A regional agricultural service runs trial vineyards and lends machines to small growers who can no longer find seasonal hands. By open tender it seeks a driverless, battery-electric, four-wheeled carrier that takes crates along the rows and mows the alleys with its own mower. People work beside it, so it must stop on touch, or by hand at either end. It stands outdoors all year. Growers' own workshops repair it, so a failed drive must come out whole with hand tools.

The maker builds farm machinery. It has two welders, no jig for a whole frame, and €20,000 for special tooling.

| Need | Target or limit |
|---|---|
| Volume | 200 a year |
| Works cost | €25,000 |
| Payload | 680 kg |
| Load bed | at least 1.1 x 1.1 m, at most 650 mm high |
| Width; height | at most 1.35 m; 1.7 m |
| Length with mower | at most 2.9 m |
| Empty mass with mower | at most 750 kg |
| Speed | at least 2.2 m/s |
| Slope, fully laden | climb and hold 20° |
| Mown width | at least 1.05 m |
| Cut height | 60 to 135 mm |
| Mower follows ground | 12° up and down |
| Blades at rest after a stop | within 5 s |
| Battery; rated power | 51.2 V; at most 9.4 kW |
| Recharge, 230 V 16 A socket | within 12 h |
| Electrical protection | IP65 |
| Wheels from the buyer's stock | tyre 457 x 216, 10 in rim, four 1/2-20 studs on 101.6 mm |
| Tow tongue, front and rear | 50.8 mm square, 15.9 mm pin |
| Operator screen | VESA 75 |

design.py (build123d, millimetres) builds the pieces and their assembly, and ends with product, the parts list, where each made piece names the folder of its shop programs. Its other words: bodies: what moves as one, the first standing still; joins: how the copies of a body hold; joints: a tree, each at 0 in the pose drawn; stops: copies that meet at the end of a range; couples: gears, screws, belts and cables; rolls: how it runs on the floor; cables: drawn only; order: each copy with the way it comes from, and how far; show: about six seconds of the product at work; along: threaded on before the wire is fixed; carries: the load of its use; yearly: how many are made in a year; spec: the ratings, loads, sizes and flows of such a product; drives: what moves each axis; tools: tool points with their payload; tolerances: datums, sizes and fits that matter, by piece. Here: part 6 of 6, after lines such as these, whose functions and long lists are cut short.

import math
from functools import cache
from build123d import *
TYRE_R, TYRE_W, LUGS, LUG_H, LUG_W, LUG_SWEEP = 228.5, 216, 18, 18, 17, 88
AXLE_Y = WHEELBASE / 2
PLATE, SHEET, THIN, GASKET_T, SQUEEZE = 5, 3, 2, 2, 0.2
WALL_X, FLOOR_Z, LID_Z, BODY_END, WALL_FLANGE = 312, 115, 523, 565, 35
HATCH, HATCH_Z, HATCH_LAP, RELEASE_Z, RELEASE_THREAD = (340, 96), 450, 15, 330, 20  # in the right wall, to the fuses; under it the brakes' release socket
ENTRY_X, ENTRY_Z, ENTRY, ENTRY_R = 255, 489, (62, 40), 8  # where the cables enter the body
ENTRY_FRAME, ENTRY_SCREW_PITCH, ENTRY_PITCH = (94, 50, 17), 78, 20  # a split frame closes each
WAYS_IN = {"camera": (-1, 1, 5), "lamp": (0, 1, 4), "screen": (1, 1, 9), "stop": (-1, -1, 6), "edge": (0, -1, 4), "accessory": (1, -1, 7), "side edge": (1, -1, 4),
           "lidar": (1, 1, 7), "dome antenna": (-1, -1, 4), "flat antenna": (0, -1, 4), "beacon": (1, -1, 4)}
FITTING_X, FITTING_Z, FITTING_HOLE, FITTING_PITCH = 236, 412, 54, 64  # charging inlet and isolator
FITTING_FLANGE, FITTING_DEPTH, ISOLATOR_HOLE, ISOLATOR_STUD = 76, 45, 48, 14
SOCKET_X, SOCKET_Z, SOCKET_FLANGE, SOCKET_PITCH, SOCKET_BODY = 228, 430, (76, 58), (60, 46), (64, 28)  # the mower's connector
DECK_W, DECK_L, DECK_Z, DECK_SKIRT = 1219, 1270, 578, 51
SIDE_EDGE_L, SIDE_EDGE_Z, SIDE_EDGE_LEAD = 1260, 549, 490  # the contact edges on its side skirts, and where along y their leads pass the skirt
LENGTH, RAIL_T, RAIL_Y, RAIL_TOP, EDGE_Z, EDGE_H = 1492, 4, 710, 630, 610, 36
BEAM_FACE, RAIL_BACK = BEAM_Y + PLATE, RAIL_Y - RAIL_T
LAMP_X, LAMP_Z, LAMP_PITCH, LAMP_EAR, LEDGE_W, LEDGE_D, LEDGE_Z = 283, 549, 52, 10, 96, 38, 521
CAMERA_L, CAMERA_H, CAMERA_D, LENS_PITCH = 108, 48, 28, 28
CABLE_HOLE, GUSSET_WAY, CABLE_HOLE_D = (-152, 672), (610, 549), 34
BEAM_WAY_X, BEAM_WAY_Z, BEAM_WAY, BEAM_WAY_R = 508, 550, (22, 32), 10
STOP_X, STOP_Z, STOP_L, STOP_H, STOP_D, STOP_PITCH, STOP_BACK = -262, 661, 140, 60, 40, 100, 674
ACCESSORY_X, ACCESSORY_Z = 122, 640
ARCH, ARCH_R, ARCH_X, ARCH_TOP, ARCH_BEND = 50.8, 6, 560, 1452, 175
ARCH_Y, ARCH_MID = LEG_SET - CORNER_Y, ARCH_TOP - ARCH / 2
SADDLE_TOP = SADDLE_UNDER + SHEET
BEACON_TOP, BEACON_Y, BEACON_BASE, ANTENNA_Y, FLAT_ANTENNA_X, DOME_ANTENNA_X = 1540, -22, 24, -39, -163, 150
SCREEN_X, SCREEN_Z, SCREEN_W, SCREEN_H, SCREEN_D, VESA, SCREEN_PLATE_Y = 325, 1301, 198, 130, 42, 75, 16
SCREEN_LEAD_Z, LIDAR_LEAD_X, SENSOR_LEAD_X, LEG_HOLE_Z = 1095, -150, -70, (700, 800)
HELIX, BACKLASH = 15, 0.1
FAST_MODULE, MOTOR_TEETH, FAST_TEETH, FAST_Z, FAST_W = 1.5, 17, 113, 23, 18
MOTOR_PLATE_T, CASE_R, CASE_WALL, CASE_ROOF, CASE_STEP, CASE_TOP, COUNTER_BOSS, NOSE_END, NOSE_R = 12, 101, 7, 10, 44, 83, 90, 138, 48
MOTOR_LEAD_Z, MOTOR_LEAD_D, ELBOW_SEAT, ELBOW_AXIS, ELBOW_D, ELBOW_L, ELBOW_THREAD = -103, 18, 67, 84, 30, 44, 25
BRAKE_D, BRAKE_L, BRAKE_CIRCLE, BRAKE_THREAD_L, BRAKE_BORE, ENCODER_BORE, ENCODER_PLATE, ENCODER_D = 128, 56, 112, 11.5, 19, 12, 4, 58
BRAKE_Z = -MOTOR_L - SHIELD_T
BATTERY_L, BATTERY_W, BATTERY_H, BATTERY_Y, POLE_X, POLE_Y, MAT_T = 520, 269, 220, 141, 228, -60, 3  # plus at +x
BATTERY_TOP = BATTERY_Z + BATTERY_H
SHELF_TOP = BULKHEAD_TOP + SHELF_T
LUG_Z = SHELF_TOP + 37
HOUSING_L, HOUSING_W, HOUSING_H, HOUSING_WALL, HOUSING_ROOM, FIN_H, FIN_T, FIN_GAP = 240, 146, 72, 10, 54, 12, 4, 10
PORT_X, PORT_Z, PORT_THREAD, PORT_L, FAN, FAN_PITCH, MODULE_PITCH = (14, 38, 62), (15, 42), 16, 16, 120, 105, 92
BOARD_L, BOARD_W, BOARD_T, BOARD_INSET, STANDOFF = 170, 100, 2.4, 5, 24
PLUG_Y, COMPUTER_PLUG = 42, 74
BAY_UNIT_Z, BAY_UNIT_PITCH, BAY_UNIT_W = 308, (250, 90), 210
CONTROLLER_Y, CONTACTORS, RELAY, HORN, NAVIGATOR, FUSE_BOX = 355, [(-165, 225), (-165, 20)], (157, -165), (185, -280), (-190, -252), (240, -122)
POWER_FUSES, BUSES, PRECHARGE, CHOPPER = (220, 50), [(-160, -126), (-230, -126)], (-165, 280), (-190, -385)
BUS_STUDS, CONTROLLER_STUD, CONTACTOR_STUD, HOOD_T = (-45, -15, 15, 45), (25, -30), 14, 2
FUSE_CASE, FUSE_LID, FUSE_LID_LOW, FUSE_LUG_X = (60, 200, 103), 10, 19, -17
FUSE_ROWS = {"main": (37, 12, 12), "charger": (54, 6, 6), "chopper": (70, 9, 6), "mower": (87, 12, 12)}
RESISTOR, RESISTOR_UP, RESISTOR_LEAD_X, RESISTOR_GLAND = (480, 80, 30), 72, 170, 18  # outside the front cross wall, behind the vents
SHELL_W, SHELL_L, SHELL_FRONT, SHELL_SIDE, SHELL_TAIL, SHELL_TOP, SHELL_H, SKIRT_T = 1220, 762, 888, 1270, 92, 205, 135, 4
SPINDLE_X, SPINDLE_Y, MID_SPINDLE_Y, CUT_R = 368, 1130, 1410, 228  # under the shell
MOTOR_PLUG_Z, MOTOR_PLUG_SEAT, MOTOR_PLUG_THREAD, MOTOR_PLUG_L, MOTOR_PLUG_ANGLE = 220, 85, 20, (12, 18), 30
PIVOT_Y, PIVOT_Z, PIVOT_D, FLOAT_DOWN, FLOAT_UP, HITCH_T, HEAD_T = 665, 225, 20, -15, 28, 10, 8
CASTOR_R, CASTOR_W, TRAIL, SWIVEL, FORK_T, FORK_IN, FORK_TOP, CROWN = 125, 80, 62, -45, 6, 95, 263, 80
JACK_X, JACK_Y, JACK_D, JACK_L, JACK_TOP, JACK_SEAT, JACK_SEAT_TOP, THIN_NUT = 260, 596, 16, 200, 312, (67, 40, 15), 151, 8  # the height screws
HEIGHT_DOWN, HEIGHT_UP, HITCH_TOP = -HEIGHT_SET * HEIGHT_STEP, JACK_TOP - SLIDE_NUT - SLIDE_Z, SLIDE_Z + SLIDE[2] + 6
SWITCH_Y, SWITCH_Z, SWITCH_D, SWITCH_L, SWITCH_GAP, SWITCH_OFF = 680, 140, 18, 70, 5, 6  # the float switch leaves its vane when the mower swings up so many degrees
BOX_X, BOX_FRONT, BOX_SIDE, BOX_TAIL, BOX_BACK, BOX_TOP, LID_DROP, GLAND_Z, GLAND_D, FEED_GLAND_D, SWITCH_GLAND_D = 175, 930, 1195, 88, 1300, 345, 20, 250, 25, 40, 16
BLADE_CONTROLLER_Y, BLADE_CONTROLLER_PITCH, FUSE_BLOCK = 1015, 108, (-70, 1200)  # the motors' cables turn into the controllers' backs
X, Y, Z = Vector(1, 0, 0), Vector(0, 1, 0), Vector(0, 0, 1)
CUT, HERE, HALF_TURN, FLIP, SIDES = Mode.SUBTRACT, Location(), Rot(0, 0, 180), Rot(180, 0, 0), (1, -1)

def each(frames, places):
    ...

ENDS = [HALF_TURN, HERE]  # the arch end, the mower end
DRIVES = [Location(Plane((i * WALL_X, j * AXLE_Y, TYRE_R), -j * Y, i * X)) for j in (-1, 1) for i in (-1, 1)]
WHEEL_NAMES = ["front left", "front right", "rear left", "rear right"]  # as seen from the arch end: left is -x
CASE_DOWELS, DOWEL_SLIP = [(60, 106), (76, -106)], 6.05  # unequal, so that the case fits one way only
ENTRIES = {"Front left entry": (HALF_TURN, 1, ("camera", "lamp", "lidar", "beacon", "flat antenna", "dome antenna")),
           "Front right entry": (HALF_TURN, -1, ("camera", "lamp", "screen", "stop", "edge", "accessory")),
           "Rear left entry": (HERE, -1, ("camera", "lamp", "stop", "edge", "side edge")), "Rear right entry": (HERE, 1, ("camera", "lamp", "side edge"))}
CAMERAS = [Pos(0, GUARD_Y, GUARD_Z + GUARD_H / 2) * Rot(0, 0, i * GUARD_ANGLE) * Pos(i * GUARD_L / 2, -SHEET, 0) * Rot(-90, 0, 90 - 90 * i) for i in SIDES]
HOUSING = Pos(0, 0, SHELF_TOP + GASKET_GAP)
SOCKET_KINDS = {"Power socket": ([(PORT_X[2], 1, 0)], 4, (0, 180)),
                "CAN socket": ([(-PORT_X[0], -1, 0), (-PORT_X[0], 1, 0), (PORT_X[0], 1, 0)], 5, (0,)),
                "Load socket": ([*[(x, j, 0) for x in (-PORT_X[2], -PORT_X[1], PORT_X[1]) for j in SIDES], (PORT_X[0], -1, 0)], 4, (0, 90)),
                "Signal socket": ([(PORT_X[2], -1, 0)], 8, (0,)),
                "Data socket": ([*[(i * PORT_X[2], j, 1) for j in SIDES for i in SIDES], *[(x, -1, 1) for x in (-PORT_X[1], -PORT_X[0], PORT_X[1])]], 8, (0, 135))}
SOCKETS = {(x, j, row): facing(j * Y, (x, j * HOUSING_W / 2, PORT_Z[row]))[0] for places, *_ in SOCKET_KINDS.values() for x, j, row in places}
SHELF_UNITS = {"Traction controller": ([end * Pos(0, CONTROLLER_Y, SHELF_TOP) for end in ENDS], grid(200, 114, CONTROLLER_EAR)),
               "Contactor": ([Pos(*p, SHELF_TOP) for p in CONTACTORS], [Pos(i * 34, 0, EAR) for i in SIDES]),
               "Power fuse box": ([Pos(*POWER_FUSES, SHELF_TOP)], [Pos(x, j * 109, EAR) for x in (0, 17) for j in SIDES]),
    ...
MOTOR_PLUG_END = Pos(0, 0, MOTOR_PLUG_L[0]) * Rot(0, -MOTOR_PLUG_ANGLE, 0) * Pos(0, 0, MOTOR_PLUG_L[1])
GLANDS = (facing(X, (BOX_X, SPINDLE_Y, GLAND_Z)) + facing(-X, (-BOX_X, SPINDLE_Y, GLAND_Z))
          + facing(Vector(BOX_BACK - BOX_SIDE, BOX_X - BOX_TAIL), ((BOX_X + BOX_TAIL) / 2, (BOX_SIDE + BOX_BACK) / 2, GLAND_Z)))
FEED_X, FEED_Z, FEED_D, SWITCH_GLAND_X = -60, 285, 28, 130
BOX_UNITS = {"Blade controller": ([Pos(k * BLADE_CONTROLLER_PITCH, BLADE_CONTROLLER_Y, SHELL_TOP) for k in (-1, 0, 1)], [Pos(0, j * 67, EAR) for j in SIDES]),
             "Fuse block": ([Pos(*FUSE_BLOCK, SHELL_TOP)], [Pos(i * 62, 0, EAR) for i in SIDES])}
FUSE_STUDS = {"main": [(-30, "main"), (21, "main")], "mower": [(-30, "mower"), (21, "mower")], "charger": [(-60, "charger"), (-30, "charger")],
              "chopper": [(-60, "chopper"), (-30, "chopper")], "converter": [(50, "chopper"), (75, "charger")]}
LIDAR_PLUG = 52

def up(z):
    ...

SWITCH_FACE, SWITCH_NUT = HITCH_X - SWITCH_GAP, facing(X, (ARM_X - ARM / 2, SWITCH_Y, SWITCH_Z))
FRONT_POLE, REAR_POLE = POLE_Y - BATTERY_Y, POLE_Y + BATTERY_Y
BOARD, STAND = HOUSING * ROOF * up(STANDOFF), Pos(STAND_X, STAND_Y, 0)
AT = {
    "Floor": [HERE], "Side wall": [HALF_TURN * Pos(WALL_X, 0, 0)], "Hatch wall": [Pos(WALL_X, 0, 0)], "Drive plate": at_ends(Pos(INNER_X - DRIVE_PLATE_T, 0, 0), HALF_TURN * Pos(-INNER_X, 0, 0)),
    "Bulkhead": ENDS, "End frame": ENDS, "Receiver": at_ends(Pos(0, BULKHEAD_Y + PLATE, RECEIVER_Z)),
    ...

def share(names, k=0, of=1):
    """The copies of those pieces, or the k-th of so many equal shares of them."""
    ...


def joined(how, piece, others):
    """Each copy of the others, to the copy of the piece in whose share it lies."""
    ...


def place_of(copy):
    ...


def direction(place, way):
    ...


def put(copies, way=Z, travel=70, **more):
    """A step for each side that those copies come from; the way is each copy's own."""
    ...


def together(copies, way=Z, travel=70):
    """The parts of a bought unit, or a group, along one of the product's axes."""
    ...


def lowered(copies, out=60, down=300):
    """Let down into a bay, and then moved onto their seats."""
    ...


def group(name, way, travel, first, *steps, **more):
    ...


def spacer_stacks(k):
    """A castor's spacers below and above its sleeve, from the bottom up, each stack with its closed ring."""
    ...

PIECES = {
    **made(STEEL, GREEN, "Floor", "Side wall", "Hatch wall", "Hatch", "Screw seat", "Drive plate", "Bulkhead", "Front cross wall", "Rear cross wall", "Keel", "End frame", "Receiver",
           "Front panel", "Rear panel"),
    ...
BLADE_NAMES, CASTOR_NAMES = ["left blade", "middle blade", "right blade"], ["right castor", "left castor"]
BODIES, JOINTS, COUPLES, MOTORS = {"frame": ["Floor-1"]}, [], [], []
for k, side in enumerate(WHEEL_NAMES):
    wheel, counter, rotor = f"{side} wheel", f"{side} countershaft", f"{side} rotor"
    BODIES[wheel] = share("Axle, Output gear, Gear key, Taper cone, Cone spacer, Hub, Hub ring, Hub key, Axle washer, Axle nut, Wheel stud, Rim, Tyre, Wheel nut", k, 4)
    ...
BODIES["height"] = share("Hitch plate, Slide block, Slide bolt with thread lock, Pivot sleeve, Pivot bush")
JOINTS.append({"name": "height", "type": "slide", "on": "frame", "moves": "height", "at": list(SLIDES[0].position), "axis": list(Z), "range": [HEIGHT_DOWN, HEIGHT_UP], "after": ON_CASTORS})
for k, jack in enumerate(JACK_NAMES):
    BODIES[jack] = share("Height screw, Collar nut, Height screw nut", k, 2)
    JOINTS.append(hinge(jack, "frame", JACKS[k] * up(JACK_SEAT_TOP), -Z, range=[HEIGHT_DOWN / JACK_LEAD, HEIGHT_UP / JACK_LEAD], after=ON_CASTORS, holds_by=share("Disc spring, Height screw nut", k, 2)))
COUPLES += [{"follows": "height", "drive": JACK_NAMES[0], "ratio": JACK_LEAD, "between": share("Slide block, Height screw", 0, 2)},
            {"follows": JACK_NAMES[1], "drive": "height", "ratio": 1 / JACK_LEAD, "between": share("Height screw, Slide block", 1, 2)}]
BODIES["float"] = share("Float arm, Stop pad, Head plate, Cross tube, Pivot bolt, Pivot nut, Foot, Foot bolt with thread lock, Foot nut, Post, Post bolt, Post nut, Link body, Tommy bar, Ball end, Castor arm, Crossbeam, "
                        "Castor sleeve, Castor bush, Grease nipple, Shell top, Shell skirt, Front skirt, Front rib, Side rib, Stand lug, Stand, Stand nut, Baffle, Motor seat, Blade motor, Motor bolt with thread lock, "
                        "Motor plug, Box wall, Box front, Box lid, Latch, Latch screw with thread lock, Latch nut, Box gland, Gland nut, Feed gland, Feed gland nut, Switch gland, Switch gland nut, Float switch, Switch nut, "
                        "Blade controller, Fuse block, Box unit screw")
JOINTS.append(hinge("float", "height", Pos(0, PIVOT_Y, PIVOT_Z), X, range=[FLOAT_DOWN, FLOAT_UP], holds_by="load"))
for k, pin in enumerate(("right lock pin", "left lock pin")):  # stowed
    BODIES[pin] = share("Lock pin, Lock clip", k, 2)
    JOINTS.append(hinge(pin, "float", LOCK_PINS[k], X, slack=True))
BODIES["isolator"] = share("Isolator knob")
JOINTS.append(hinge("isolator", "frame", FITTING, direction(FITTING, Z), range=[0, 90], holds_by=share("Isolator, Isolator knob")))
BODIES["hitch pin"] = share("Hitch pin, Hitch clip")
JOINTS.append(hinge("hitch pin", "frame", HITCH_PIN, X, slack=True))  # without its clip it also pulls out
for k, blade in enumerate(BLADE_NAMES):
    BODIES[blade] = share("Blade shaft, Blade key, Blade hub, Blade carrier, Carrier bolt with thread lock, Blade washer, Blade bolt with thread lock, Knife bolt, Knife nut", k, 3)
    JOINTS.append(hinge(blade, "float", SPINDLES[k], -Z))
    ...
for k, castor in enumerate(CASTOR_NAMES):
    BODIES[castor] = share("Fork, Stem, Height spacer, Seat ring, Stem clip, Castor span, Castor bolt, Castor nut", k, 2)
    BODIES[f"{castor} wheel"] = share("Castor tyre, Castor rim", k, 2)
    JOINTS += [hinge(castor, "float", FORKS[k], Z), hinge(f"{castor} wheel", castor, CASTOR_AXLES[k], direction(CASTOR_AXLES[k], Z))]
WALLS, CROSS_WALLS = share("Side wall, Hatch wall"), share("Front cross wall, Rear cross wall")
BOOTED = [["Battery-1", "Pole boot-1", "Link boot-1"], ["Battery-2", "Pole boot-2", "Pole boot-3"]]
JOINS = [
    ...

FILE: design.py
    *joined("weld", "Front skirt", "Front rib, Stand lug"),
    *joined("weld", "Fork", "Stem"), *joined("press", "Pivot sleeve", "Pivot bush"), *joined("press", "Castor sleeve", "Castor bush"),
    *joined("press", "Gear case", "Taper cup, Hub seal"), *joined("press", "Axle", "Output gear, Taper cone"), *joined("press", "Motor plate", "Case dowel"),
    *joined("press", "Hub", "Wheel stud"), *joined("clamp", "Hitch pin", "Hitch clip"), *joined("clamp", "Stem", "Stem clip"), *joined("clamp", "Lock pin", "Lock clip"),
    *[[upper, lower, "rests"] for k in range(2) for stack in spacer_stacks(k) for lower, upper in zip(stack, stack[1:])], *[[spacer_stacks(k)[0][0], f"Fork-{k + 1}", "rests"] for k in range(2)],
    *[[f"{name} hood-1", f"Bus bar-{k + 1}", "press"] for k, name in enumerate(("Plus", "Minus"))], *[[boot, battery, "press"] for battery, *boots in BOOTED for boot in boots],
    *joined("press", "Countershaft", "First gear, Plate bearing inner ring, Case bearing inner ring"), *joined("press", "Motor housing", "Motor seal"),
    *joined("press", "Motor shaft", "Motor bearing inner ring, Tail bearing inner ring"), *joined("glue", "Motor shaft", "Rotor, Encoder ring"), *joined("glue", "Motor housing", "Stator"),
    *joined("glue", "Lamp", "Lamp lens"), *joined("glue", "Beacon base", "Beacon lens"), *joined("glue", "Lidar", "Lidar window"), *joined("glue", "Screen", "Screen glass"),  # sealed in by their makers
]


def drive_steps(k):
    """One wheel drive, built on the bench and bolted in. Each ball bearing is pressed onto its shaft by the inner ring, and slides into its housing.
    The countershaft is laid into mesh from the side, and enters the case with the axle; the motor's helical pinion turns as it enters its wheel."""
    name, out = WHEEL_NAMES[k], Vector(direction(DRIVES[k], Z))

    def own(names):
        return share(names, k, 4)

    def screwed_in(module, teeth, hand, place):
        return {"lead": hand * math.pi * module * teeth / math.sin(math.radians(HELIX)), "at": list(place.position)}

    cups, cones = own("Taper cup"), own("Taper cone")
    return group(
        f"{name} drive", out, 240, own("Gear case"), put(own("Cup circlip"), -Z, 90), put(cups, -Z, 90), put(own("Breather, Oil plug")), put(own("Bearing shim"), -Z, 90),
        group(f"{name} gears", -out, 230, own("Axle"), put(own("Gear key"), X), put(own("Output gear"), Z, 200), put(cones[:1], Z, 170), put(own("Cone spacer"), Z, 150),
              group(f"{name} countershaft", direction(DRIVES[k], X), 100, own("Countershaft"), put(own("Counter key"), X), put(own("First gear"), -Z),
                    put(own("Plate bearing inner ring, Plate bearing outer ring"), -Z), put(own("Case bearing inner ring, Case bearing outer ring")))),
        put(cones[1:], -Z, 130), put(own("Hub ring"), Z, 110), [{"put": own("Hub key"), "path": [direction(DRIVES[k], X * 8), direction(DRIVES[k], Z * 110)]}], put(own("Hub seal"), Z, 110),
        group(f"{name} hub", out, 110, own("Hub"), put(own("Wheel stud"), -Z)),
        put(own("Axle washer")), put(own("Axle nut")),
        group(f"{name} stator", -out, 40, own("Motor housing"), put(own("Motor seal"), -Z), put(own("Stator"), -Z, 110), put(own("Motor gland"), Z, 20), put(own("Motor ring")), put(own("Motor plate")), put(own("Motor screw")),
              put(own("Case dowel, Case ring"))),
        put(own("Case screw")),
        group(f"{name} rotor", -out, 150, own("Motor shaft"), put(own("Motor bearing inner ring, Motor bearing outer ring")), put(own("Rotor"), -Z, 180),
              put(own("Shaft shim"), -Z, 110), put(own("Tail bearing inner ring, Tail bearing outer ring"), -Z, 110), put(own("Brake key"), X), **screwed_in(FAST_MODULE, MOTOR_TEETH, -1, DRIVES[k])),
        together(own("End shield"), -out, 110), put(own("Shield screw")), together(own("Brake, Brake disc"), -out, 90), together(own("Encoder, Encoder ring"), -out),
        put(own("Brake screw with thread lock"), Z, 80)) + put(own("Drive bolt with thread lock"))


def end_steps(k):
    """An end member with its lamps, cameras, edge and stop box."""
    name, out = ("front", "rear")[k], Vector(direction(ENDS[k], Y))

    def own(names):
        return share(names, k, 2)

    upstand = share(("Front upstand", "Rear upstand")[k])
    return [
        *group(f"{name} member", out, 200, own("End beam"), put(own("Gusset"), -Y), put(own("Right torque tube, Left torque tube"), -Y), put(own("Corner socket"), Y), put(own("Lamp ledge"), Y), put(own("Bumper rail")),
               put(own("Deck nut, Rail grommet, Beam grommet")), put(own("Lamp, Lamp lens")), put(own("Lamp screw")), put(own("Safety edge"), Y), put(own("Edge screw")),
               group(f"{name} stop", Z, 70, own("Stop plate"), together(own("Stop box, Stop button, Push button, Stop gland"), out), put(own("Stop box screw"))),
               put(upstand), put(own("Upstand screw"), Z, 30)),
        *put(own("Gusset shim"), -Y, 100), *put(own("Gusset bolt with thread lock")),
        *group(f"{name} cameras", -Z, 90, own("Camera tray"), put(own("Camera guard")),  # welded and coated before the cameras go in
               [{"put": [camera], "path": [direction(place_of(camera), Z * -3), [0, 0, 70]]} for camera in own("Camera")], put(own("Camera screw"))),
        *put(own("Tray bolt"), Z, 30), *put(own("Tray nut"), Z, 25)]


def castor_steps(k):
    def own(names):
        return share(names, k, 2)

    below, above = ([step for spacer in some for step in put([spacer], Z, 280)] for some in spacer_stacks(k))
    return [*group(CASTOR_NAMES[k], -Z, 260, own("Fork"), put(own("Stem"), -Z, 290), below, together(own("Castor tyre, Castor rim, Castor span"), -Z, 160),
                   put(own("Castor bolt"), Z, 140), put(own("Castor nut"))),
            *above, *put(own("Stem clip"), X)]


def blade_steps(k):
    def own(names):
        return share(names, k, 3)

    return [*put(own("Blade motor, Blade shaft"), -Z, 180), *put(own("Motor bolt with thread lock")), *put(own("Blade key"), X, 20),
            *group(BLADE_NAMES[k], -Z, 80, own("Blade hub"), put(own("Blade carrier"), -Z), put(own("Carrier bolt with thread lock")), put(own("Knife"), -Z), put(own("Knife bolt")), put(own("Knife nut"))),
            *put(own("Blade washer")), *put(own("Blade bolt with thread lock"))]


def hitch_steps(k):
    """The hitch plate goes into its channel, and the screw is run down through its nut and collar."""
    def own(names):
        return share(names, k, 2)

    return [*group(f"hitch {k + 1}", Y, 70, own("Hitch plate"), put(own("Pivot sleeve")), put(own("Pivot bush"))), *put(own("Slide block"), -X), *put(own("Slide bolt with thread lock")),
            *[step for nut in own("Collar nut") for step in together([nut], Y)], *put(own("Height screw"), Z, JACK_L), *put(own("Disc spring")), *put(own("Height screw nut"))]


def for_each(count, steps):
    return [step for k in range(count) for step in steps(k)]


ORDER = [
    {"put": share("Floor")}, *put("Bulkhead"), *put("Keel"), *put(CROSS_WALLS), *put("Receiver", Y, 200),
    *for_each(2, lambda k: group(f"wall {k + 1}", direction(ENDS[k], X), 70, [WALLS[k]], together(share("Drive plate", k, 2), direction(ENDS[k], -X)))),
    *put("End frame", Y), *together(share("Screw seat"), Y), *put("Guide plate", Y),
    {"put": share("Braking resistor"), "path": [direction(AT["Braking resistor"][0], Z * 14), [0, -80, 60]]}, *put("Resistor screw with thread lock", Z, 30), *put("Resistor nut", Z, 30),
    *put("Release socket"), *lowered(["Earth tag-1"]), *lowered("Earth screw with thread lock"), *put("Hitch pin", Z, 90), *put("Hitch clip", X),
    *lowered("Charger, Converter"), *lowered("Bay screw"), *for_each(4, drive_steps),
    *put("Battery tray", Z, 420), *put("Battery mat", Z, 420), *put("Battery pad", -Z, 40), *put("Clamp bolt", Z, 260), *put("Clamp sleeve", Z, 300),
    *for_each(2, lambda k: together(BOOTED[k], Z, 420)), *put("Battery clamp", Z, 200), *put("Clamp nut"),
    *group("electrics", Z, 160, share("Shelf"), put(", ".join([*SHELF_UNITS, "Power fuse lid, Controller hood, First contactor hood, Second contactor hood, Plus hood, Minus hood"])), put("Unit screw"), put("Housing gasket"),
           group("computer", Z, 70, share("Computer housing"), put("Computer module"), put("Module screw"), put(", ".join(SOCKET_KINDS)), put("Standoff"), put("Control board"), put("Board screw"), put("Fan"), put("Fan screw")),
           put("Housing screw")),
    *put("Shelf screw"),
    *group("front panel", -Y, 80, share("Front panel"), put("Earth stud"), put(["Earth tag-2"]), put("Earth nut"), together(share("Inlet, Inlet hood"), -Y), put("Inlet screw"), put("Inlet nut")),
    *put("Rear panel", Y, 80), *put("Panel screw with thread lock"), *for_each(2, hitch_steps),
    *together(share("Isolator, Isolator knob, Isolator hood"), Y, 90), *put("Isolator screw"), *lowered("Isolator nut"),
    *put("Mower socket, Mower plug"), *put("Socket screw"), *lowered("Socket nut"), *put("Plug gland"), *for_each(2, end_steps),
    *put("Accessory socket, Accessory cap"), *put("Accessory screw"), *put("Accessory nut", Z, 20), *put("Gusset grommet"),
    *group("arch", Z, 180, share("Arch"), put("Screen plate", Y), put("Leg plate", -Z), put("Arch nut, Saddle nut"), put("Arch grommet"), put("Screen, Screen glass"), put("Screen screw"), put("Lidar, Lidar window"), put("Lidar screw with thread lock"),
           group("saddle", Z, 70, share("Saddle"), put("Beacon base, Beacon lens"), put("Beacon screw"), put("Beacon nut"), put("Flat antenna, Dome antenna"), put("Antenna nut")), put("Saddle screw with thread lock")),
    *put("Leg bolt with thread lock"), *put("Arch bolt with thread lock"),
    # The body is closed only now that the leads of both end members and the arch are laid and plugged in
    *put(", ".join(ENTRIES), Z, 30), *put("Entry screw", Z, 30), *put("Hatch gasket", X), *put("Hatch", X), *put("Hatch screw"),
    *put("Lid seal"), *put("Body lid"), *put("Lid screw with thread lock"), *group("deck", Z, 70, share("Deck"), put("Deck support", -Z), put("Side edge", X), put("Side edge screw")), *put("Deck screw"),
    *for_each(4, lambda k: together(share("Rim, Tyre", k, 4), direction(DRIVES[k], Z), 160)), *put("Wheel nut"),
    *group("mower", Y, 150, share("Shell top"), put("Shell skirt", -Z), put("Front skirt", -Z), put("Front rib", -Z), together(share("Side rib"), -Z), put("Stand lug", -Y), put("Baffle, Motor seat", -Z),
           put("Box wall"), put("Box front", -Y), put("Stand", -Z, 220), put("Stand nut", Z, 200), for_each(3, blade_steps), put("Box gland, Feed gland, Switch gland"), put("Gland nut, Feed gland nut, Switch gland nut", Z, 40),
           put("Motor plug", Z, 20), put(", ".join(BOX_UNITS), Z, 130), put("Box unit screw"), put("Latch nut"), put("Box lid"), put("Latch"), put("Latch screw with thread lock"),
           group("float frame", Z, 70, share("Cross tube"), for_each(2, lambda k: group(
               f"float arm {k + 1}", SIDES[k] * X, 70, share("Float arm", k, 2), for_each(2, lambda n: put(share("Stop pad", 2 * k + n, 4), (-Z, Z)[n])),
               put(share("Head plate", k, 2), -Z, 200), put(share("Foot", k, 2), -Z), put(share("Foot nut", k, 2), Z, 20)))),
           put("Foot bolt with thread lock", Z, 160), group("float switch", -X, 40, share("Float switch"), put(["Switch nut-2"])), put(["Switch nut-1"], Z, 20), put("Lock pin", Z, 90), put("Lock clip", X, 35),
           group("castor frame", Y, 90, share("Crossbeam"), put("Castor arm", Z), put("Post", -Y), put("Castor sleeve", Z, 100), put("Castor bush"), put("Grease nipple")),
           for_each(2, lambda k: together(share("Link body, Tommy bar, Ball end", k, 2))), put("Post bolt", Z, 100), put("Post nut"), for_each(2, castor_steps)),
    *put("Pivot bolt", Z, 110), *put("Pivot nut"),
]


def lead(d, colour, *corners, place=HERE, on="frame"):
    """A cable through its corners, bent to three diameters; a fourth number is that bend's own radius."""
    points = [(place * Pos(*tuple(c)[:3])).position for c in corners]
    ways = [(b - a).normalized() for a, b in zip(points, points[1:])]
    through = [(points[0], ways[0])]
    for corner, p, a, b in zip(corners[1:], points[1:], ways, ways[1:]):
        back = (*corner, 3.1 * d)[3] * math.tan(math.radians(a.get_angle(b)) / 2)
        through += [(p - a * back, a), (p + b * back, b)]
    through.append((points[-1], ways[-1]))
    return {"d": d, "finish": f"{colour} rubber", "through": [["float" if p.Y > LENGTH / 2 else on, list(p), list(way)] for p, way in through]}


PORT_END, (BOARD_ROW, MODULE_ROW) = HOUSING_W / 2 + PORT_L, [HOUSING.position.Z + z for z in PORT_Z]
POLE_Z, OVER, FLAT, RELAY_TOP, (RELAY_FRONT, RELAY_BACK) = BATTERY_TOP + 8, 494, SHELF_TOP + 4, SHELF_TOP + 50, [RELAY[1] + j * 52 for j in (-1, 1)]
STUD_TOP, STUD_Z, CONTACT_Z, UNIT_TOP, STUD_Y = SHELF_TOP + 45, SHELF_TOP + 54, SHELF_TOP + 70, SHELF_TOP + 36, CONTROLLER_Y + CONTROLLER_STUD[1]
(EARTH_TAG, PANEL_TAG), FEED_END, BAY_SIDE = [(tag * Pos(0, 21, 3)).position for tag in AT["Earth tag"]], BOX_FRONT + 10, BAY_UNIT_W / 2
(CONTACTOR_X, FIRST_CONTACTOR), (_, SECOND_CONTACTOR) = CONTACTORS
FUSE_X, FITTING_BACK, FUSE_Z = POWER_FUSES[0] + FUSE_LUG_X, BODY_END + SHEET - FITTING_DEPTH, {row: SHELF_TOP + z for row, (z, *_) in FUSE_ROWS.items()}
FEED_START, RESISTOR_LEAD = (AT["Plug gland"][0] * up(-11)).position, AT["Braking resistor"][0] * Pos(RESISTOR_LEAD_X, 0, -10)
BLADE_CONTROLLER_BACK, BLADE_CONTROLLER_TOP, PLUG_ENDS = BLADE_CONTROLLER_Y + 60, SHELL_TOP + 56, each(AT["Motor plug"], [MOTOR_PLUG_END])


def to_port(x, j, level, z):
    """The last corners of a cable that comes down from that height to one of the computer's sockets."""
    ramp = [(280, z), (220, level)] if level == BOARD_ROW else [(280, z), (215, z), (150, level)]
    return [(x, j * y, height) for y, height in (*ramp, (PORT_END, level))]


def to_fuse(name, stud, y):
    """From that y along a row of the power fuse box, to one of that fuse's studs."""
    at, row = FUSE_STUDS[name][stud]
    return [(FUSE_X, y, FUSE_Z[row]), (FUSE_X, POWER_FUSES[1] + at + math.copysign(4, y), FUSE_Z[row])]


def to_motor(k):
    """From the glands' height down into a blade motor's plug."""
    end = PLUG_ENDS[k]
    return [(end * up((GLAND_Z - end.position.Z) / math.sin(math.radians(MOTOR_PLUG_ANGLE)))).position, end.position]


POWER_LEADS = [
    lead(12, "red", (POLE_X, REAR_POLE - 10, POLE_Z), (POLE_X, FRONT_POLE + 10, POLE_Z)),  # the batteries in parallel
    lead(12, "red", (POLE_X + 10, FRONT_POLE, POLE_Z), (282, FRONT_POLE, POLE_Z), (282, FRONT_POLE, FUSE_Z["main"]), *to_fuse("main", 0, FRONT_POLE)),  # to the main fuse
    *[lead(12, "black", (-POLE_X - 10, pole, POLE_Z), (-286, pole, POLE_Z), (-286, y, LUG_Z), (-236, y, LUG_Z)) for pole, y in ((REAR_POLE, -81), (FRONT_POLE, -111))],
    lead(12, "red", (ISOLATOR_STUD - FITTING_X, FITTING_BACK - 17, FITTING_Z), (ISOLATOR_STUD - FITTING_X, 458, FITTING_Z), (-130, 458, 452), (150, 458, 452), (FUSE_X, 380, FUSE_Z["main"]),
         to_fuse("main", 1, 380)[1]),  # to the isolator
    lead(12, "red", (-ISOLATOR_STUD - FITTING_X, FITTING_BACK - 17, FITTING_Z), (-ISOLATOR_STUD - FITTING_X, 420, FITTING_Z), (CONTACTOR_X, 320, CONTACT_Z),
         (CONTACTOR_X, FIRST_CONTACTOR + 20, CONTACT_Z)),  # to the first contactor
    *[lead(3, "red", (CONTACTOR_X - i * 20, PRECHARGE[1], SHELF_TOP + 34), (CONTACTOR_X - i * 20, PRECHARGE[1], OVER - 3 * i), (CONTACTOR_X, FIRST_CONTACTOR + i * CONTACTOR_STUD, OVER - 3 * i),
           (CONTACTOR_X, FIRST_CONTACTOR + i * CONTACTOR_STUD, CONTACT_Z + 8)) for i in SIDES],  # the precharge resistor across it
    lead(12, "red", (CONTACTOR_X, FIRST_CONTACTOR - 20, CONTACT_Z), (CONTACTOR_X, SECOND_CONTACTOR + 20, CONTACT_Z)),  # to the second
    lead(12, "red", (CONTACTOR_X, SECOND_CONTACTOR - 20, CONTACT_Z), (CONTACTOR_X, -22, CONTACT_Z), (-160, -50, LUG_Z), (-160, -75, LUG_Z)),  # to the plus bar
    *[lead(12, colour, (x, y, STUD_TOP), (x, y, z), (i * CONTROLLER_STUD[0], j * STUD_Y, z), (i * CONTROLLER_STUD[0], j * STUD_Y, STUD_Z + 4)) for colour, x, y, z, i, j in (
        ("red", -160, -111, OVER + 4, -1, 1), ("black", -230, -141, OVER + 18, 1, 1), ("red", -160, -171, OVER, 1, -1), ("black", -230, -171, OVER, -1, -1))],
    lead(12, "red", (-160, -141, STUD_TOP), (-160, -141, OVER), *to_fuse("mower", 0, -141)),  # to the mower's fuse, and on to its socket
    lead(12, "red", (SOCKET_X + 17, FITTING_BACK, SOCKET_Z), (SOCKET_X + 17, 380, SOCKET_Z), (SOCKET_X + 17, 290, FUSE_Z["mower"]), *to_fuse("mower", 1, 200)),
    lead(12, "black", (CONTROLLER_STUD[0] + 8, STUD_Y, STUD_Z), (SOCKET_X - 17, STUD_Y, STUD_Z), (SOCKET_X - 17, 470, SOCKET_Z), (SOCKET_X - 17, FITTING_BACK, SOCKET_Z)),
    lead(9, "red", (CHOPPER[0] + 25, -404, UNIT_TOP), (CHOPPER[0] + 25, -404, FUSE_Z["chopper"]), *to_fuse("chopper", 0, -404)),  # the chopper, its minus and its resistor
    lead(12, "black", (-CONTROLLER_STUD[0] - 8, -STUD_Y, STUD_Z), (-110, -STUD_Y, STUD_Z), (CHOPPER[0], -305, 412), (CHOPPER[0], CHOPPER[1] + 30, 412)),
    lead(10, "black", (-RESISTOR_LEAD_X, CHOPPER[1] - 30, 410), (-RESISTOR_LEAD_X, -455, 410), (RESISTOR_LEAD * up(-45)).position, RESISTOR_LEAD.position),
    lead(9, "black", (FITTING_X, -FITTING_BACK, FITTING_Z), (FITTING_X, -470, FITTING_Z), (200, -450, 340), (200, -318, 340), (BAY_SIDE, -318, 340)),  # mains to the charger, three cores
    lead(4, "green", (FITTING_X + 10, -FITTING_BACK, 402), (FITTING_X + 10, -470, 402), (EARTH_TAG.X, -440, 308), (EARTH_TAG.X, EARTH_TAG.Y, 308), EARTH_TAG),  # earth to the body
    lead(4, "green", (FITTING_X - 10, -FITTING_BACK, 402), (FITTING_X - 10, -490, 402), (PANEL_TAG.X + 20, -490, 440), (AT["Earth tag"][1] * Pos(0, 45, 3)).position, PANEL_TAG),  # and to the panel
    lead(6, "red", (BAY_SIDE, -304, 345), (278, -304, 345), (278, -304, FUSE_Z["charger"]), *to_fuse("charger", 0, -304)),  # charger to its fuse
    lead(6, "black", (-BAY_SIDE, -325, 335), (-289, -325, 335), (-289, -325, LUG_Z), (-289, -171, LUG_Z), (-236, -171, LUG_Z)),
    lead(6, "red", (BAY_SIDE, 302, 345), (276, 302, 345), (276, 302, FUSE_Z["charger"]), (276, 205, FUSE_Z["charger"]), *to_fuse("converter", 1, 205)),  # converter to its fuse
    lead(6, "red", (CONTACTOR_X + 6, FIRST_CONTACTOR + CONTACTOR_STUD, CONTACT_Z), *to_fuse("converter", 0, FIRST_CONTACTOR + CONTACTOR_STUD)),
    lead(6, "black", (-BAY_SIDE, 318, 335), (-289, 318, 335), (-289, 318, 468), (-289, -141, 468), (-289, -141, LUG_Z), (-236, -141, LUG_Z)),
    lead(8, "grey", (BAY_SIDE, 316, 335), (286, 316, 335), (286, 316, FLAT), (286, 0, FLAT), (257, -60, 410), (257, FUSE_BOX[1] + 33, 410)),  # 24 V to the fuse box
    lead(7, "grey", (FUSE_BOX[0] - 25, -98, 412), (176, -98, 412), (176, 170, BOARD_ROW), (PORT_X[2], 170, BOARD_ROW), (PORT_X[2], PORT_END, BOARD_ROW)),  # on to the computer
    lead(7, "grey", (FUSE_BOX[0] - 25, -135, 410), (RELAY[0] + 30, -135, 410)),  # and to the relay and, through it, the brakes
    lead(FEED_D, "black", FEED_START, (SOCKET_X, FEED_START.Y, 245), (FEED_X, 680, 270), (FEED_X, 880, FEED_Z), (FEED_X, FEED_END, FEED_Z)),  # the mower's feed; its loop lets the mower rise and float
    *[lead(12, colour, (FEED_X + side, FEED_END, FEED_Z), (FEED_X + 3 * side, FUSE_BLOCK[1], FEED_Z), (FEED_X + 3 * side, FUSE_BLOCK[1], SHELL_TOP + 34)) for colour, side in (("red", -6.5), ("black", 6.5))],
    # CAN and both stop channels come by the feed to the middle controller, and go on to the other two; the stop channels first pass the float switch
    lead(4, "grey", (FEED_X, FEED_END, FEED_Z + 11), (FEED_X, 975, FEED_Z + 11), (0, 1000, FEED_Z + 11), (0, 1000, BLADE_CONTROLLER_TOP)),
    lead(5, "black", (SWITCH_FACE - SWITCH_L, SWITCH_Y, SWITCH_Z), (190, SWITCH_Y, SWITCH_Z), (SWITCH_GLAND_X + 30, 695, 222), (SWITCH_GLAND_X + 30, 760, 222), (SWITCH_GLAND_X, 870, FEED_Z),
         (SWITCH_GLAND_X, 975, FEED_Z), (15, 1000, FEED_Z), (15, 1000, BLADE_CONTROLLER_TOP), on="float"),
    *[lead(4, "grey", (i * 25, 1040, BLADE_CONTROLLER_TOP), (i * 25, 1040, 300), (i * BLADE_CONTROLLER_PITCH, 1040, 300), (i * BLADE_CONTROLLER_PITCH, 1040, BLADE_CONTROLLER_TOP)) for i in SIDES],
    *[lead(12, "grey", (x, FUSE_BLOCK[1] - 20, 226), (x, BLADE_CONTROLLER_BACK, 226)) for x in (-80, -28)],
    lead(12, "grey", (FUSE_BLOCK[0] + 54, FUSE_BLOCK[1], 226), (80, FUSE_BLOCK[1], 226), (80, BLADE_CONTROLLER_BACK, 226)),
    *[lead(16, "black", (i * BLADE_CONTROLLER_PITCH, BLADE_CONTROLLER_BACK, GLAND_Z), (i * BLADE_CONTROLLER_PITCH, SPINDLE_Y, GLAND_Z), *to_motor(1 + i)) for i in SIDES],
    lead(16, "black", (0, BLADE_CONTROLLER_BACK, GLAND_Z), (GLANDS[2] * up(-171)).position, (GLANDS[2] * up(120)).position, (PLUG_ENDS[1] * up(50)).position, PLUG_ENDS[1].position),
]

ELBOW_X, ELBOW_Z, CONTROLLER_BACK = WALL_X + MOTOR_LEAD_Z, TYRE_R + ELBOW_AXIS, CONTROLLER_Y + 49
DRIVE_LEADS = [cable for end in ENDS for i in SIDES for cable in (
    lead(14, "black", (i * ELBOW_X, AXLE_Y, TYRE_R + 46), (i * ELBOW_X, AXLE_Y, ELBOW_Z), place=end),  # the loose cores, from the winding into the elbow
    lead(MOTOR_LEAD_D, "black", (i * ELBOW_X, AXLE_Y, ELBOW_Z), (i * 95, AXLE_Y, ELBOW_Z), (i * 95, 505, ELBOW_Z), (i * 95, 505, 426), (i * 95, CONTROLLER_BACK, 426), place=end),
    lead(5, "grey", (i * 160, AXLE_Y + 25, TYRE_R + 59), (i * 160, AXLE_Y + 25, 335), (i * 65, 460, 345), (i * 65, 460, 412), (i * 65, CONTROLLER_BACK, 412), place=end),
    lead(5, "grey", (i * (WALL_X + BRAKE_Z - BRAKE_L - 24), AXLE_Y, TYRE_R + 18), (i * 45, AXLE_Y, TYRE_R + 18), (i * 45, 450, 335), (i * 45, 450, 412), (i * 45, CONTROLLER_BACK, 412), place=end))]
DRIVE_LEADS += [lead(5, "grey", (294, j * 8.5, RELEASE_Z), (294, j * 120, RELEASE_Z), (294, j * 140, 392), (294, j * 380, 402), (110, j * 380, 402)) for j in SIDES]  # from the release socket


def way_in(name):
    column, row, _ = WAYS_IN[name]
    return ENTRY_X + column * ENTRY_PITCH, ENTRY_Z + row * ENTRY_PITCH / 2


def inward(i, name, y, j=1):
    """From there through an entry, and on over the shelf."""
    x, z = way_in(name)
    return [(i * x, j * y, z), (i * x, j * 480, z), (i * (x - 90), j * 400, z)]


def to_relay(name, j, x, y):
    """As drawn for the +y end; from that end the lead first crosses the body."""
    (start, z), high = way_in(name), OVER + 16
    way = [(-start, 770 - start, z), (x, 770 - start, z), (x, 200, z), (x, 100, high), (x, y, high)] if j > 0 else [(-start, 450, z), (-x, 300, z), (-x, -y, z)]
    return [*way, (j * x, j * y, RELAY_TOP)]


def side_edge_lead(i):
    """Under the deck, over the gusset, and down behind the lid to the rear entry."""
    x, z = way_in("side edge")
    way = [(DECK_W / 2, SIDE_EDGE_LEAD, SIDE_EDGE_Z), (x, SIDE_EDGE_LEAD, SIDE_EDGE_Z), (x, 600, SIDE_EDGE_Z), (x, 600, z), (x, 770 - x, z)]
    return lead(4, "black", *[(i * p[0], *p[1:]) for p in way], *to_relay("side edge", 1, RELAY[0] + 8 + 6 * i, RELAY[1] + 42)[1:])


def end_leads(j):
    end, x = ENDS[j > 0], CABLE_HOLE[0]
    return [
        *[lead(5, "black", (camera * Pos(CAMERA_L / 2, 0, -14)).position, (camera * Pos(CAMERA_L / 2 + 30, 0, -14)).position, *inward(i, "camera", 665), *to_port(i * PORT_X[2], 1, MODULE_ROW, 476), place=end)
          for i, camera in zip(SIDES, CAMERAS)],
        *[lead(4, "black", (i * LAMP_X, BEAM_FACE, LAMP_Z), (i * LAMP_X, 623, LAMP_Z), *inward(i, "lamp", 623), (i * 80, 300, 468), *to_port(i * PORT_X[1], 1, BOARD_ROW, 446), place=end) for i in SIDES],
        lead(6, "black", (STOP_X + STOP_L / 2 + 20, STOP_BACK + STOP_D / 2, STOP_Z), (x + 6, STOP_BACK + STOP_D / 2, STOP_Z), (x + 6, 670, 615), (x + 6, 670, 500), inward(-1, "stop", 630)[0],
             *to_relay("stop", j, RELAY[0] - 10 * j, RELAY[1] + 42 * j), place=end),
        lead(4, "black", (x, RAIL_Y, EDGE_Z), (x, 680, EDGE_Z), (x, 680, 500), inward(-1, "edge", 645)[0], *to_relay("edge", j, RELAY[0] - 22 * j, RELAY[1] + 42 * j), place=end),
        lead(6, "grey", (-j * PORT_X[0], CONTROLLER_Y - 49, BOARD_ROW), (-j * PORT_X[0], PORT_END, BOARD_ROW), place=end)]  # CAN


def arch_lead(i, name, in_leg, in_beam, start, end):
    """From its unit into the tube, down a leg, in a loop under the socket, and through beam, torque tube and gusset to its entry."""
    (out, y), (x, behind_beam, z), (_, row, d) = in_leg, (i * (BEAM_WAY_X + in_beam[0]), GUSSET_WAY[0] + in_beam[1], BEAM_WAY_Z + in_beam[2]), WAYS_IN[name]
    leg, top, low = i * (ARCH_X + out), start[-1][2], 445 - out
    inside = [*start, (leg, y, top, ARCH_BEND + out if top > SCREEN_Z else 3.1 * d), (leg, y, low), (x, y, low), (x, y, z)]
    entry = inward(i, name, behind_beam, -1)
    drop = [(entry[0][0], -behind_beam, z)] if row > 0 else [(i * 300, -behind_beam, height) for height in (z, entry[0][2])]
    return lead(d, "black", *[(p[0], ARCH_Y + p[1], *p[2:]) for p in inside], (x, -behind_beam, z), *drop, *entry, *end)


def under_saddle(x, z, side):
    return [(x, ANTENNA_Y, z), (x, ANTENNA_Y, 1416), (SENSOR_LEAD_X + side, -50, ARCH_MID + side / 2), (SENSOR_LEAD_X + side, side, ARCH_MID + side / 2)]


def to_navigator(x):
    return [(NAVIGATOR[0] + x, NAVIGATOR[1], 470), (NAVIGATOR[0] + x, NAVIGATOR[1], SHELF_TOP + 40)]


INSIDE, BOARD_FACE, MODULE_Z = HOUSING_W / 2 - HOUSING_WALL - 2, BOARD.position.Z - BOARD_T, MODULE_ROW + 2
SIGNAL_LEADS = [
    *end_leads(-1), *end_leads(1), *[side_edge_lead(i) for i in SIDES],
    arch_lead(1, "screen", (8, -13), (0, 0, 7), [(SCREEN_X - 20, -4, 1215), (SCREEN_X - 20, 2, 1186), (418, 8, 1192), (425, 8, 1112), (490, 8, SCREEN_LEAD_Z), (530, 0, SCREEN_LEAD_Z)],
              [(150, -290, 490), *to_port(PORT_X[1], -1, MODULE_ROW, 460)[1:]]),
    arch_lead(-1, "lidar", (-8, -17), (0, 0, 7), [(-32.5 - LIDAR_PLUG, 0, 1381), (LIDAR_LEAD_X, 0, 1366), (LIDAR_LEAD_X, 0, ARCH_MID - 10)],
              [(-150, -290, 490), *to_port(-PORT_X[1], -1, MODULE_ROW, 460)[1:]]),
    arch_lead(-1, "flat antenna", (-3, -10), (3, 1, -2), under_saddle(FLAT_ANTENNA_X, SADDLE_TOP - 18, -5), to_navigator(-15)),
    arch_lead(-1, "beacon", (1, -1), (1, -7, -6), under_saddle(0, SADDLE_TOP, 0), [(-140, -330, 462), *to_port(-PORT_X[2], -1, BOARD_ROW, 442)]),
    arch_lead(-1, "dome antenna", (4, 6), (1, 7, -11), under_saddle(DOME_ANTENNA_X, SADDLE_TOP - 18, 5), to_navigator(15)),
    lead(6, "grey", (NAVIGATOR[0] + 45, -228, 420), (-110, -228, 420), (-90, -190, 424), (-PORT_X[0], -190, MODULE_ROW), (-PORT_X[0], -PORT_END, MODULE_ROW)),  # the navigation unit's supply and data
    lead(7, "black", (ACCESSORY_X - 32, 691, ACCESSORY_Z), (40, 686, ACCESSORY_Z + 8), (-70, 676, ACCESSORY_Z + 14), (-157, 662, 625), (-157, 666, 510), *inward(-1, "accessory", 660)[:2],
         (-FUSE_BOX[0] - 12, 146, 479), (-FUSE_BOX[0] - 12, 146, UNIT_TOP), place=HALF_TURN),
    lead(4, "grey", (RELAY[0] - 30, -165, BOARD_ROW), (PORT_X[2], -165, BOARD_ROW), (PORT_X[2], -PORT_END, BOARD_ROW)),  # the relay's state
    lead(5, "grey", (133, RELAY_BACK, 403), (133, -80, 403), (133, 243, FLAT), (-95, 243, FLAT), (-112, 268, 403), (PRECHARGE[0] + 35, 268, 403)),  # by the precharge relay to the first coil
    lead(5, "grey", (CONTACTOR_X, PRECHARGE[1] - 20, 410), (CONTACTOR_X, FIRST_CONTACTOR + 27, 410)),
    lead(5, "grey", (RELAY[0] - 30, -150, 403), (105, -150, FLAT), (-131, -150, FLAT), (-131, -22, FLAT), (CONTACTOR_X + 18, 0, 402)),  # the second coil
    *[lead(8, "grey", (138, RELAY[1] + j * 52, 424), (138, j * CONTROLLER_Y, 424), (110, j * CONTROLLER_Y, 424)) for j in SIDES],  # both stop channels, and the brakes' 24 V
    lead(4, "grey", (160, RELAY_BACK, 424), (160, 250, 424), (160, 340, 412), (SOCKET_X, 440, 412), (SOCKET_X, 490, SOCKET_Z - 6), (SOCKET_X, FITTING_BACK, SOCKET_Z - 6)),  # both stop channels to the mower
    lead(4, "grey", (BAY_SIDE, -336, 355), (280, -336, 355), (280, -336, 433), (175, -336, 433), (175, RELAY_FRONT, 433)),  # the charger's interlock
    lead(4, "grey", (CHOPPER[0] + 25, -385, UNIT_TOP), (CHOPPER[0] + 25, -385, 445), (155, -385, 445), (155, -300, 433), (155, RELAY_FRONT, 433)),  # the chopper's fault contact and its resistor's cut-out
    # CAN runs on from the front controller to the charger and both batteries
    lead(5, "grey", (0, -CONTROLLER_BACK, 412), (0, -442, 412), (0, -442, 374), (-135, -400, 374), (-135, -336, 355), (-BAY_SIDE, -336, 355)),
    lead(5, "grey", (-BAY_SIDE, -312, 355), (-230, -312, 355), (-290, -312, 372), (-290, -245, 372), (-POLE_X, -245, 372), (-POLE_X, -245, BATTERY_TOP)),
    lead(5, "grey", (-POLE_X, -35, BATTERY_TOP), (-POLE_X, -35, 365), (-POLE_X, 35, 365), (-POLE_X, 35, BATTERY_TOP)),
    lead(4, "grey", (HORN[0] - 31, HORN[1] + 22, 402), (PORT_X[0], HORN[1] + 22, FLAT), (PORT_X[0], -170, BOARD_ROW), (PORT_X[0], -PORT_END, BOARD_ROW)),
    lead(4, "grey", (-FAN / 2, 30, 472), (-90, 30, 472), (-90, 190, 472), (-90, 190, BOARD_ROW), (-PORT_X[2], 190, BOARD_ROW), (-PORT_X[2], PORT_END, BOARD_ROW)),
    lead(4, "grey", (SOCKET_X, FITTING_BACK, SOCKET_Z + 6), (SOCKET_X, 490, SOCKET_Z + 6), (200, 440, 468), (0, 420, 468), (0, 290, 468), (PORT_X[0], 260, 440),
         *to_port(PORT_X[0], 1, BOARD_ROW, 440)[1:]),  # the mower's CAN
    # In the computer: the lower sockets to the board's plugs, the upper ones to the module, and the module's supply
    *[lead(4, "grey", (x, j * INSIDE, BOARD_ROW), (x, j * PLUG_Y, BOARD_ROW), (x, j * PLUG_Y, BOARD_FACE)) for x, j, row in SOCKETS if not row],
    *[lead(4, "grey", (x, j * INSIDE, MODULE_ROW), *([(x, j * 22, MODULE_Z), (math.copysign(38, x), j * 22, MODULE_Z)] if abs(x) > PORT_X[1] else [(0.85 * x, j * 50, MODULE_ROW)])) for x, j, row in SOCKETS if row],
    lead(4, "grey", (COMPUTER_PLUG, 0, BOARD_FACE), (COMPUTER_PLUG, 0, BOARD_ROW - 2), (102, 0, BOARD_ROW - 2), (102, 0, MODULE_Z), (38, 0, MODULE_Z)),
]

SPIN = 1440
product = {
    "name": "Autonomous vineyard carrier with electric mower",
    "yearly": 200,
    "pieces": PIECES,
    "bodies": BODIES,
    "joins": JOINS,
    "joints": JOINTS,
    "stops": [*[{"joint": "float", "at": end, "between": [pad, "Hitch plate-1"]} for end, pad in ((FLOAT_DOWN, "Stop pad-1"), (FLOAT_UP, "Stop pad-2"))],
              *[{"joint": "height", "at": end, "between": ["Slide block-1", stop]} for end, stop in ((HEIGHT_DOWN, "Collar nut-2"), (HEIGHT_UP, "Height screw-1"))]],
    "couples": COUPLES,
    "rolls": {"along": [0, -1, 0], "wheels": [[f"{side} wheel", f"Tyre-{k + 1}"] for k, side in enumerate(WHEEL_NAMES)]},
    "drives": MOTORS,
    "tools": [{"on": "Deck-1", "at": [0, 0, DECK_Z], "payload_kg": 680}],
    "carries": [{"on": ["Deck-1"], "newtons": 6670}],
    # 51.2 V, 200 A at full power (300 A fuse): batteries, fuse, isolator, two contactors in series, plus bar; back by the minus bar; 50 mm2, thin-walled. The carrier's five power fuses and its fuse box lie just behind the hatch.
    #   To start, the second contactor closes; the precharge relay then fills the five controllers through 10 ohm, and closes the first contactor once the bus is over 90%.
    #   Each traction controller (2 x 120 A) feeds two motors by their 18 mm cables (3 x 10 mm2 for 21 A lasting and 110 A peak; Hall sensors, thermistor), and reaches brakes and encoders by 5 mm cables.
    #   The mower takes 118 A lasting and 236 A peak (200 A fuse, 300 A connector, 28 mm feed of 2 x 50 mm2, fuse block). Each blade motor has one controller, one 80 A fuse and one 16 mm cable (3 x 6 mm2).
    #   Downhill the wheels charge the batteries. Over 57 V the chopper (70 A fuse) turns that into heat in its resistor: 3.6 kW for 70 s, where 100 m laden down 10 degrees give 3 kW for 40 s.
    # 230 V: from the inlet to the charger; body and front panel each have their own earth wire, on bare metal. 55.2 V, 20 A: from the charger by a 30 A fuse to the main fuse.
    #   Both batteries report charge and current limits by CAN, and end the charge at 90%.
    # 24 V, 12.6 A: by a 30 A fuse and the 20 A converter to the fuse box. Its ways: control board 5.3 A, brakes 5 A (through the safety relay to the controllers' brake outputs), relay and coils 0.4 A, accessory socket 2 A.
    #   The board switches lamps, beacon and horn and feeds the fan, each by its own 1.1 A resettable fuse, and talks to all controllers by CAN.
    #   By a 5 A fuse it feeds the computer, whose fused ports supply and read cameras, lidar, screen and navigation unit; that has both antennas.
    # Stop buttons, safety edges, the chopper's fault contact, its resistor's cut-out and the charger's interlock (open while it is on the mains) open the safety relay. Two instant channels go to all five controllers:
    #   the wheels make a quick stop and their brakes close, and the blades are braked at 4.5 N m, in 2.4 s. After 3 s the delayed contacts drop both contactors and the brakes' 24 V.
    #   In the mower both channels also pass the float switch: swung up by more than 6 degrees, the blades are braked, and start again only on command.
    # To tow a dead machine, 24 V from the towing vehicle at the release socket goes by diodes straight to the four brakes' terminals.
    # Lugs, plugs and cable ties are left out, and a cable of several cores is one line
    "cables": POWER_LEADS + DRIVE_LEADS + SIGNAL_LEADS,
    "tolerances": {
        "Motor plate": {"general": "ISO 2768-mK", "features": [{"at": [*p, MOTOR_PLATE_T - 4], "position": 0.03} for p in CASE_DOWELS]},
        "Gear case": {"general": "ISO 2768-mK", "features": [{"at": [*p, MOTOR_PLATE_T + 4], "position": 0.03} for p in CASE_DOWELS]}},
    "order": ORDER,
    "show": [{"move": {castor: -SWIVEL for castor in CASTOR_NAMES} | {blade: SPIN / 2 for blade in BLADE_NAMES}, "seconds": 1},
             {"move": {"roll": 900} | {f"{castor} wheel": math.degrees(900 / CASTOR_R) for castor in CASTOR_NAMES} | {blade: 2 * SPIN for blade in BLADE_NAMES}, "seconds": 2.5, "steady": True},
             {"move": {"float": 22}, "seconds": 1.2}, {"move": {"float": 0}, "seconds": 1}, {"light": True, "seconds": 0.5}],
    # IP65 holds for each unit and, under its hood or in its box, for each terminal. The body round them is sealed above, and vented and drained below, behind its cross walls
    "spec": {"size": [DECK_W + 2 * EDGE_H, None, BEACON_TOP], "grams": 629000, "volts": 51.2, "watts": 9400, "ip": 65,
             "mates": [["Hub-1", "PCD 101.6"], ["Screen plate-1", "VESA 75"]]},
}
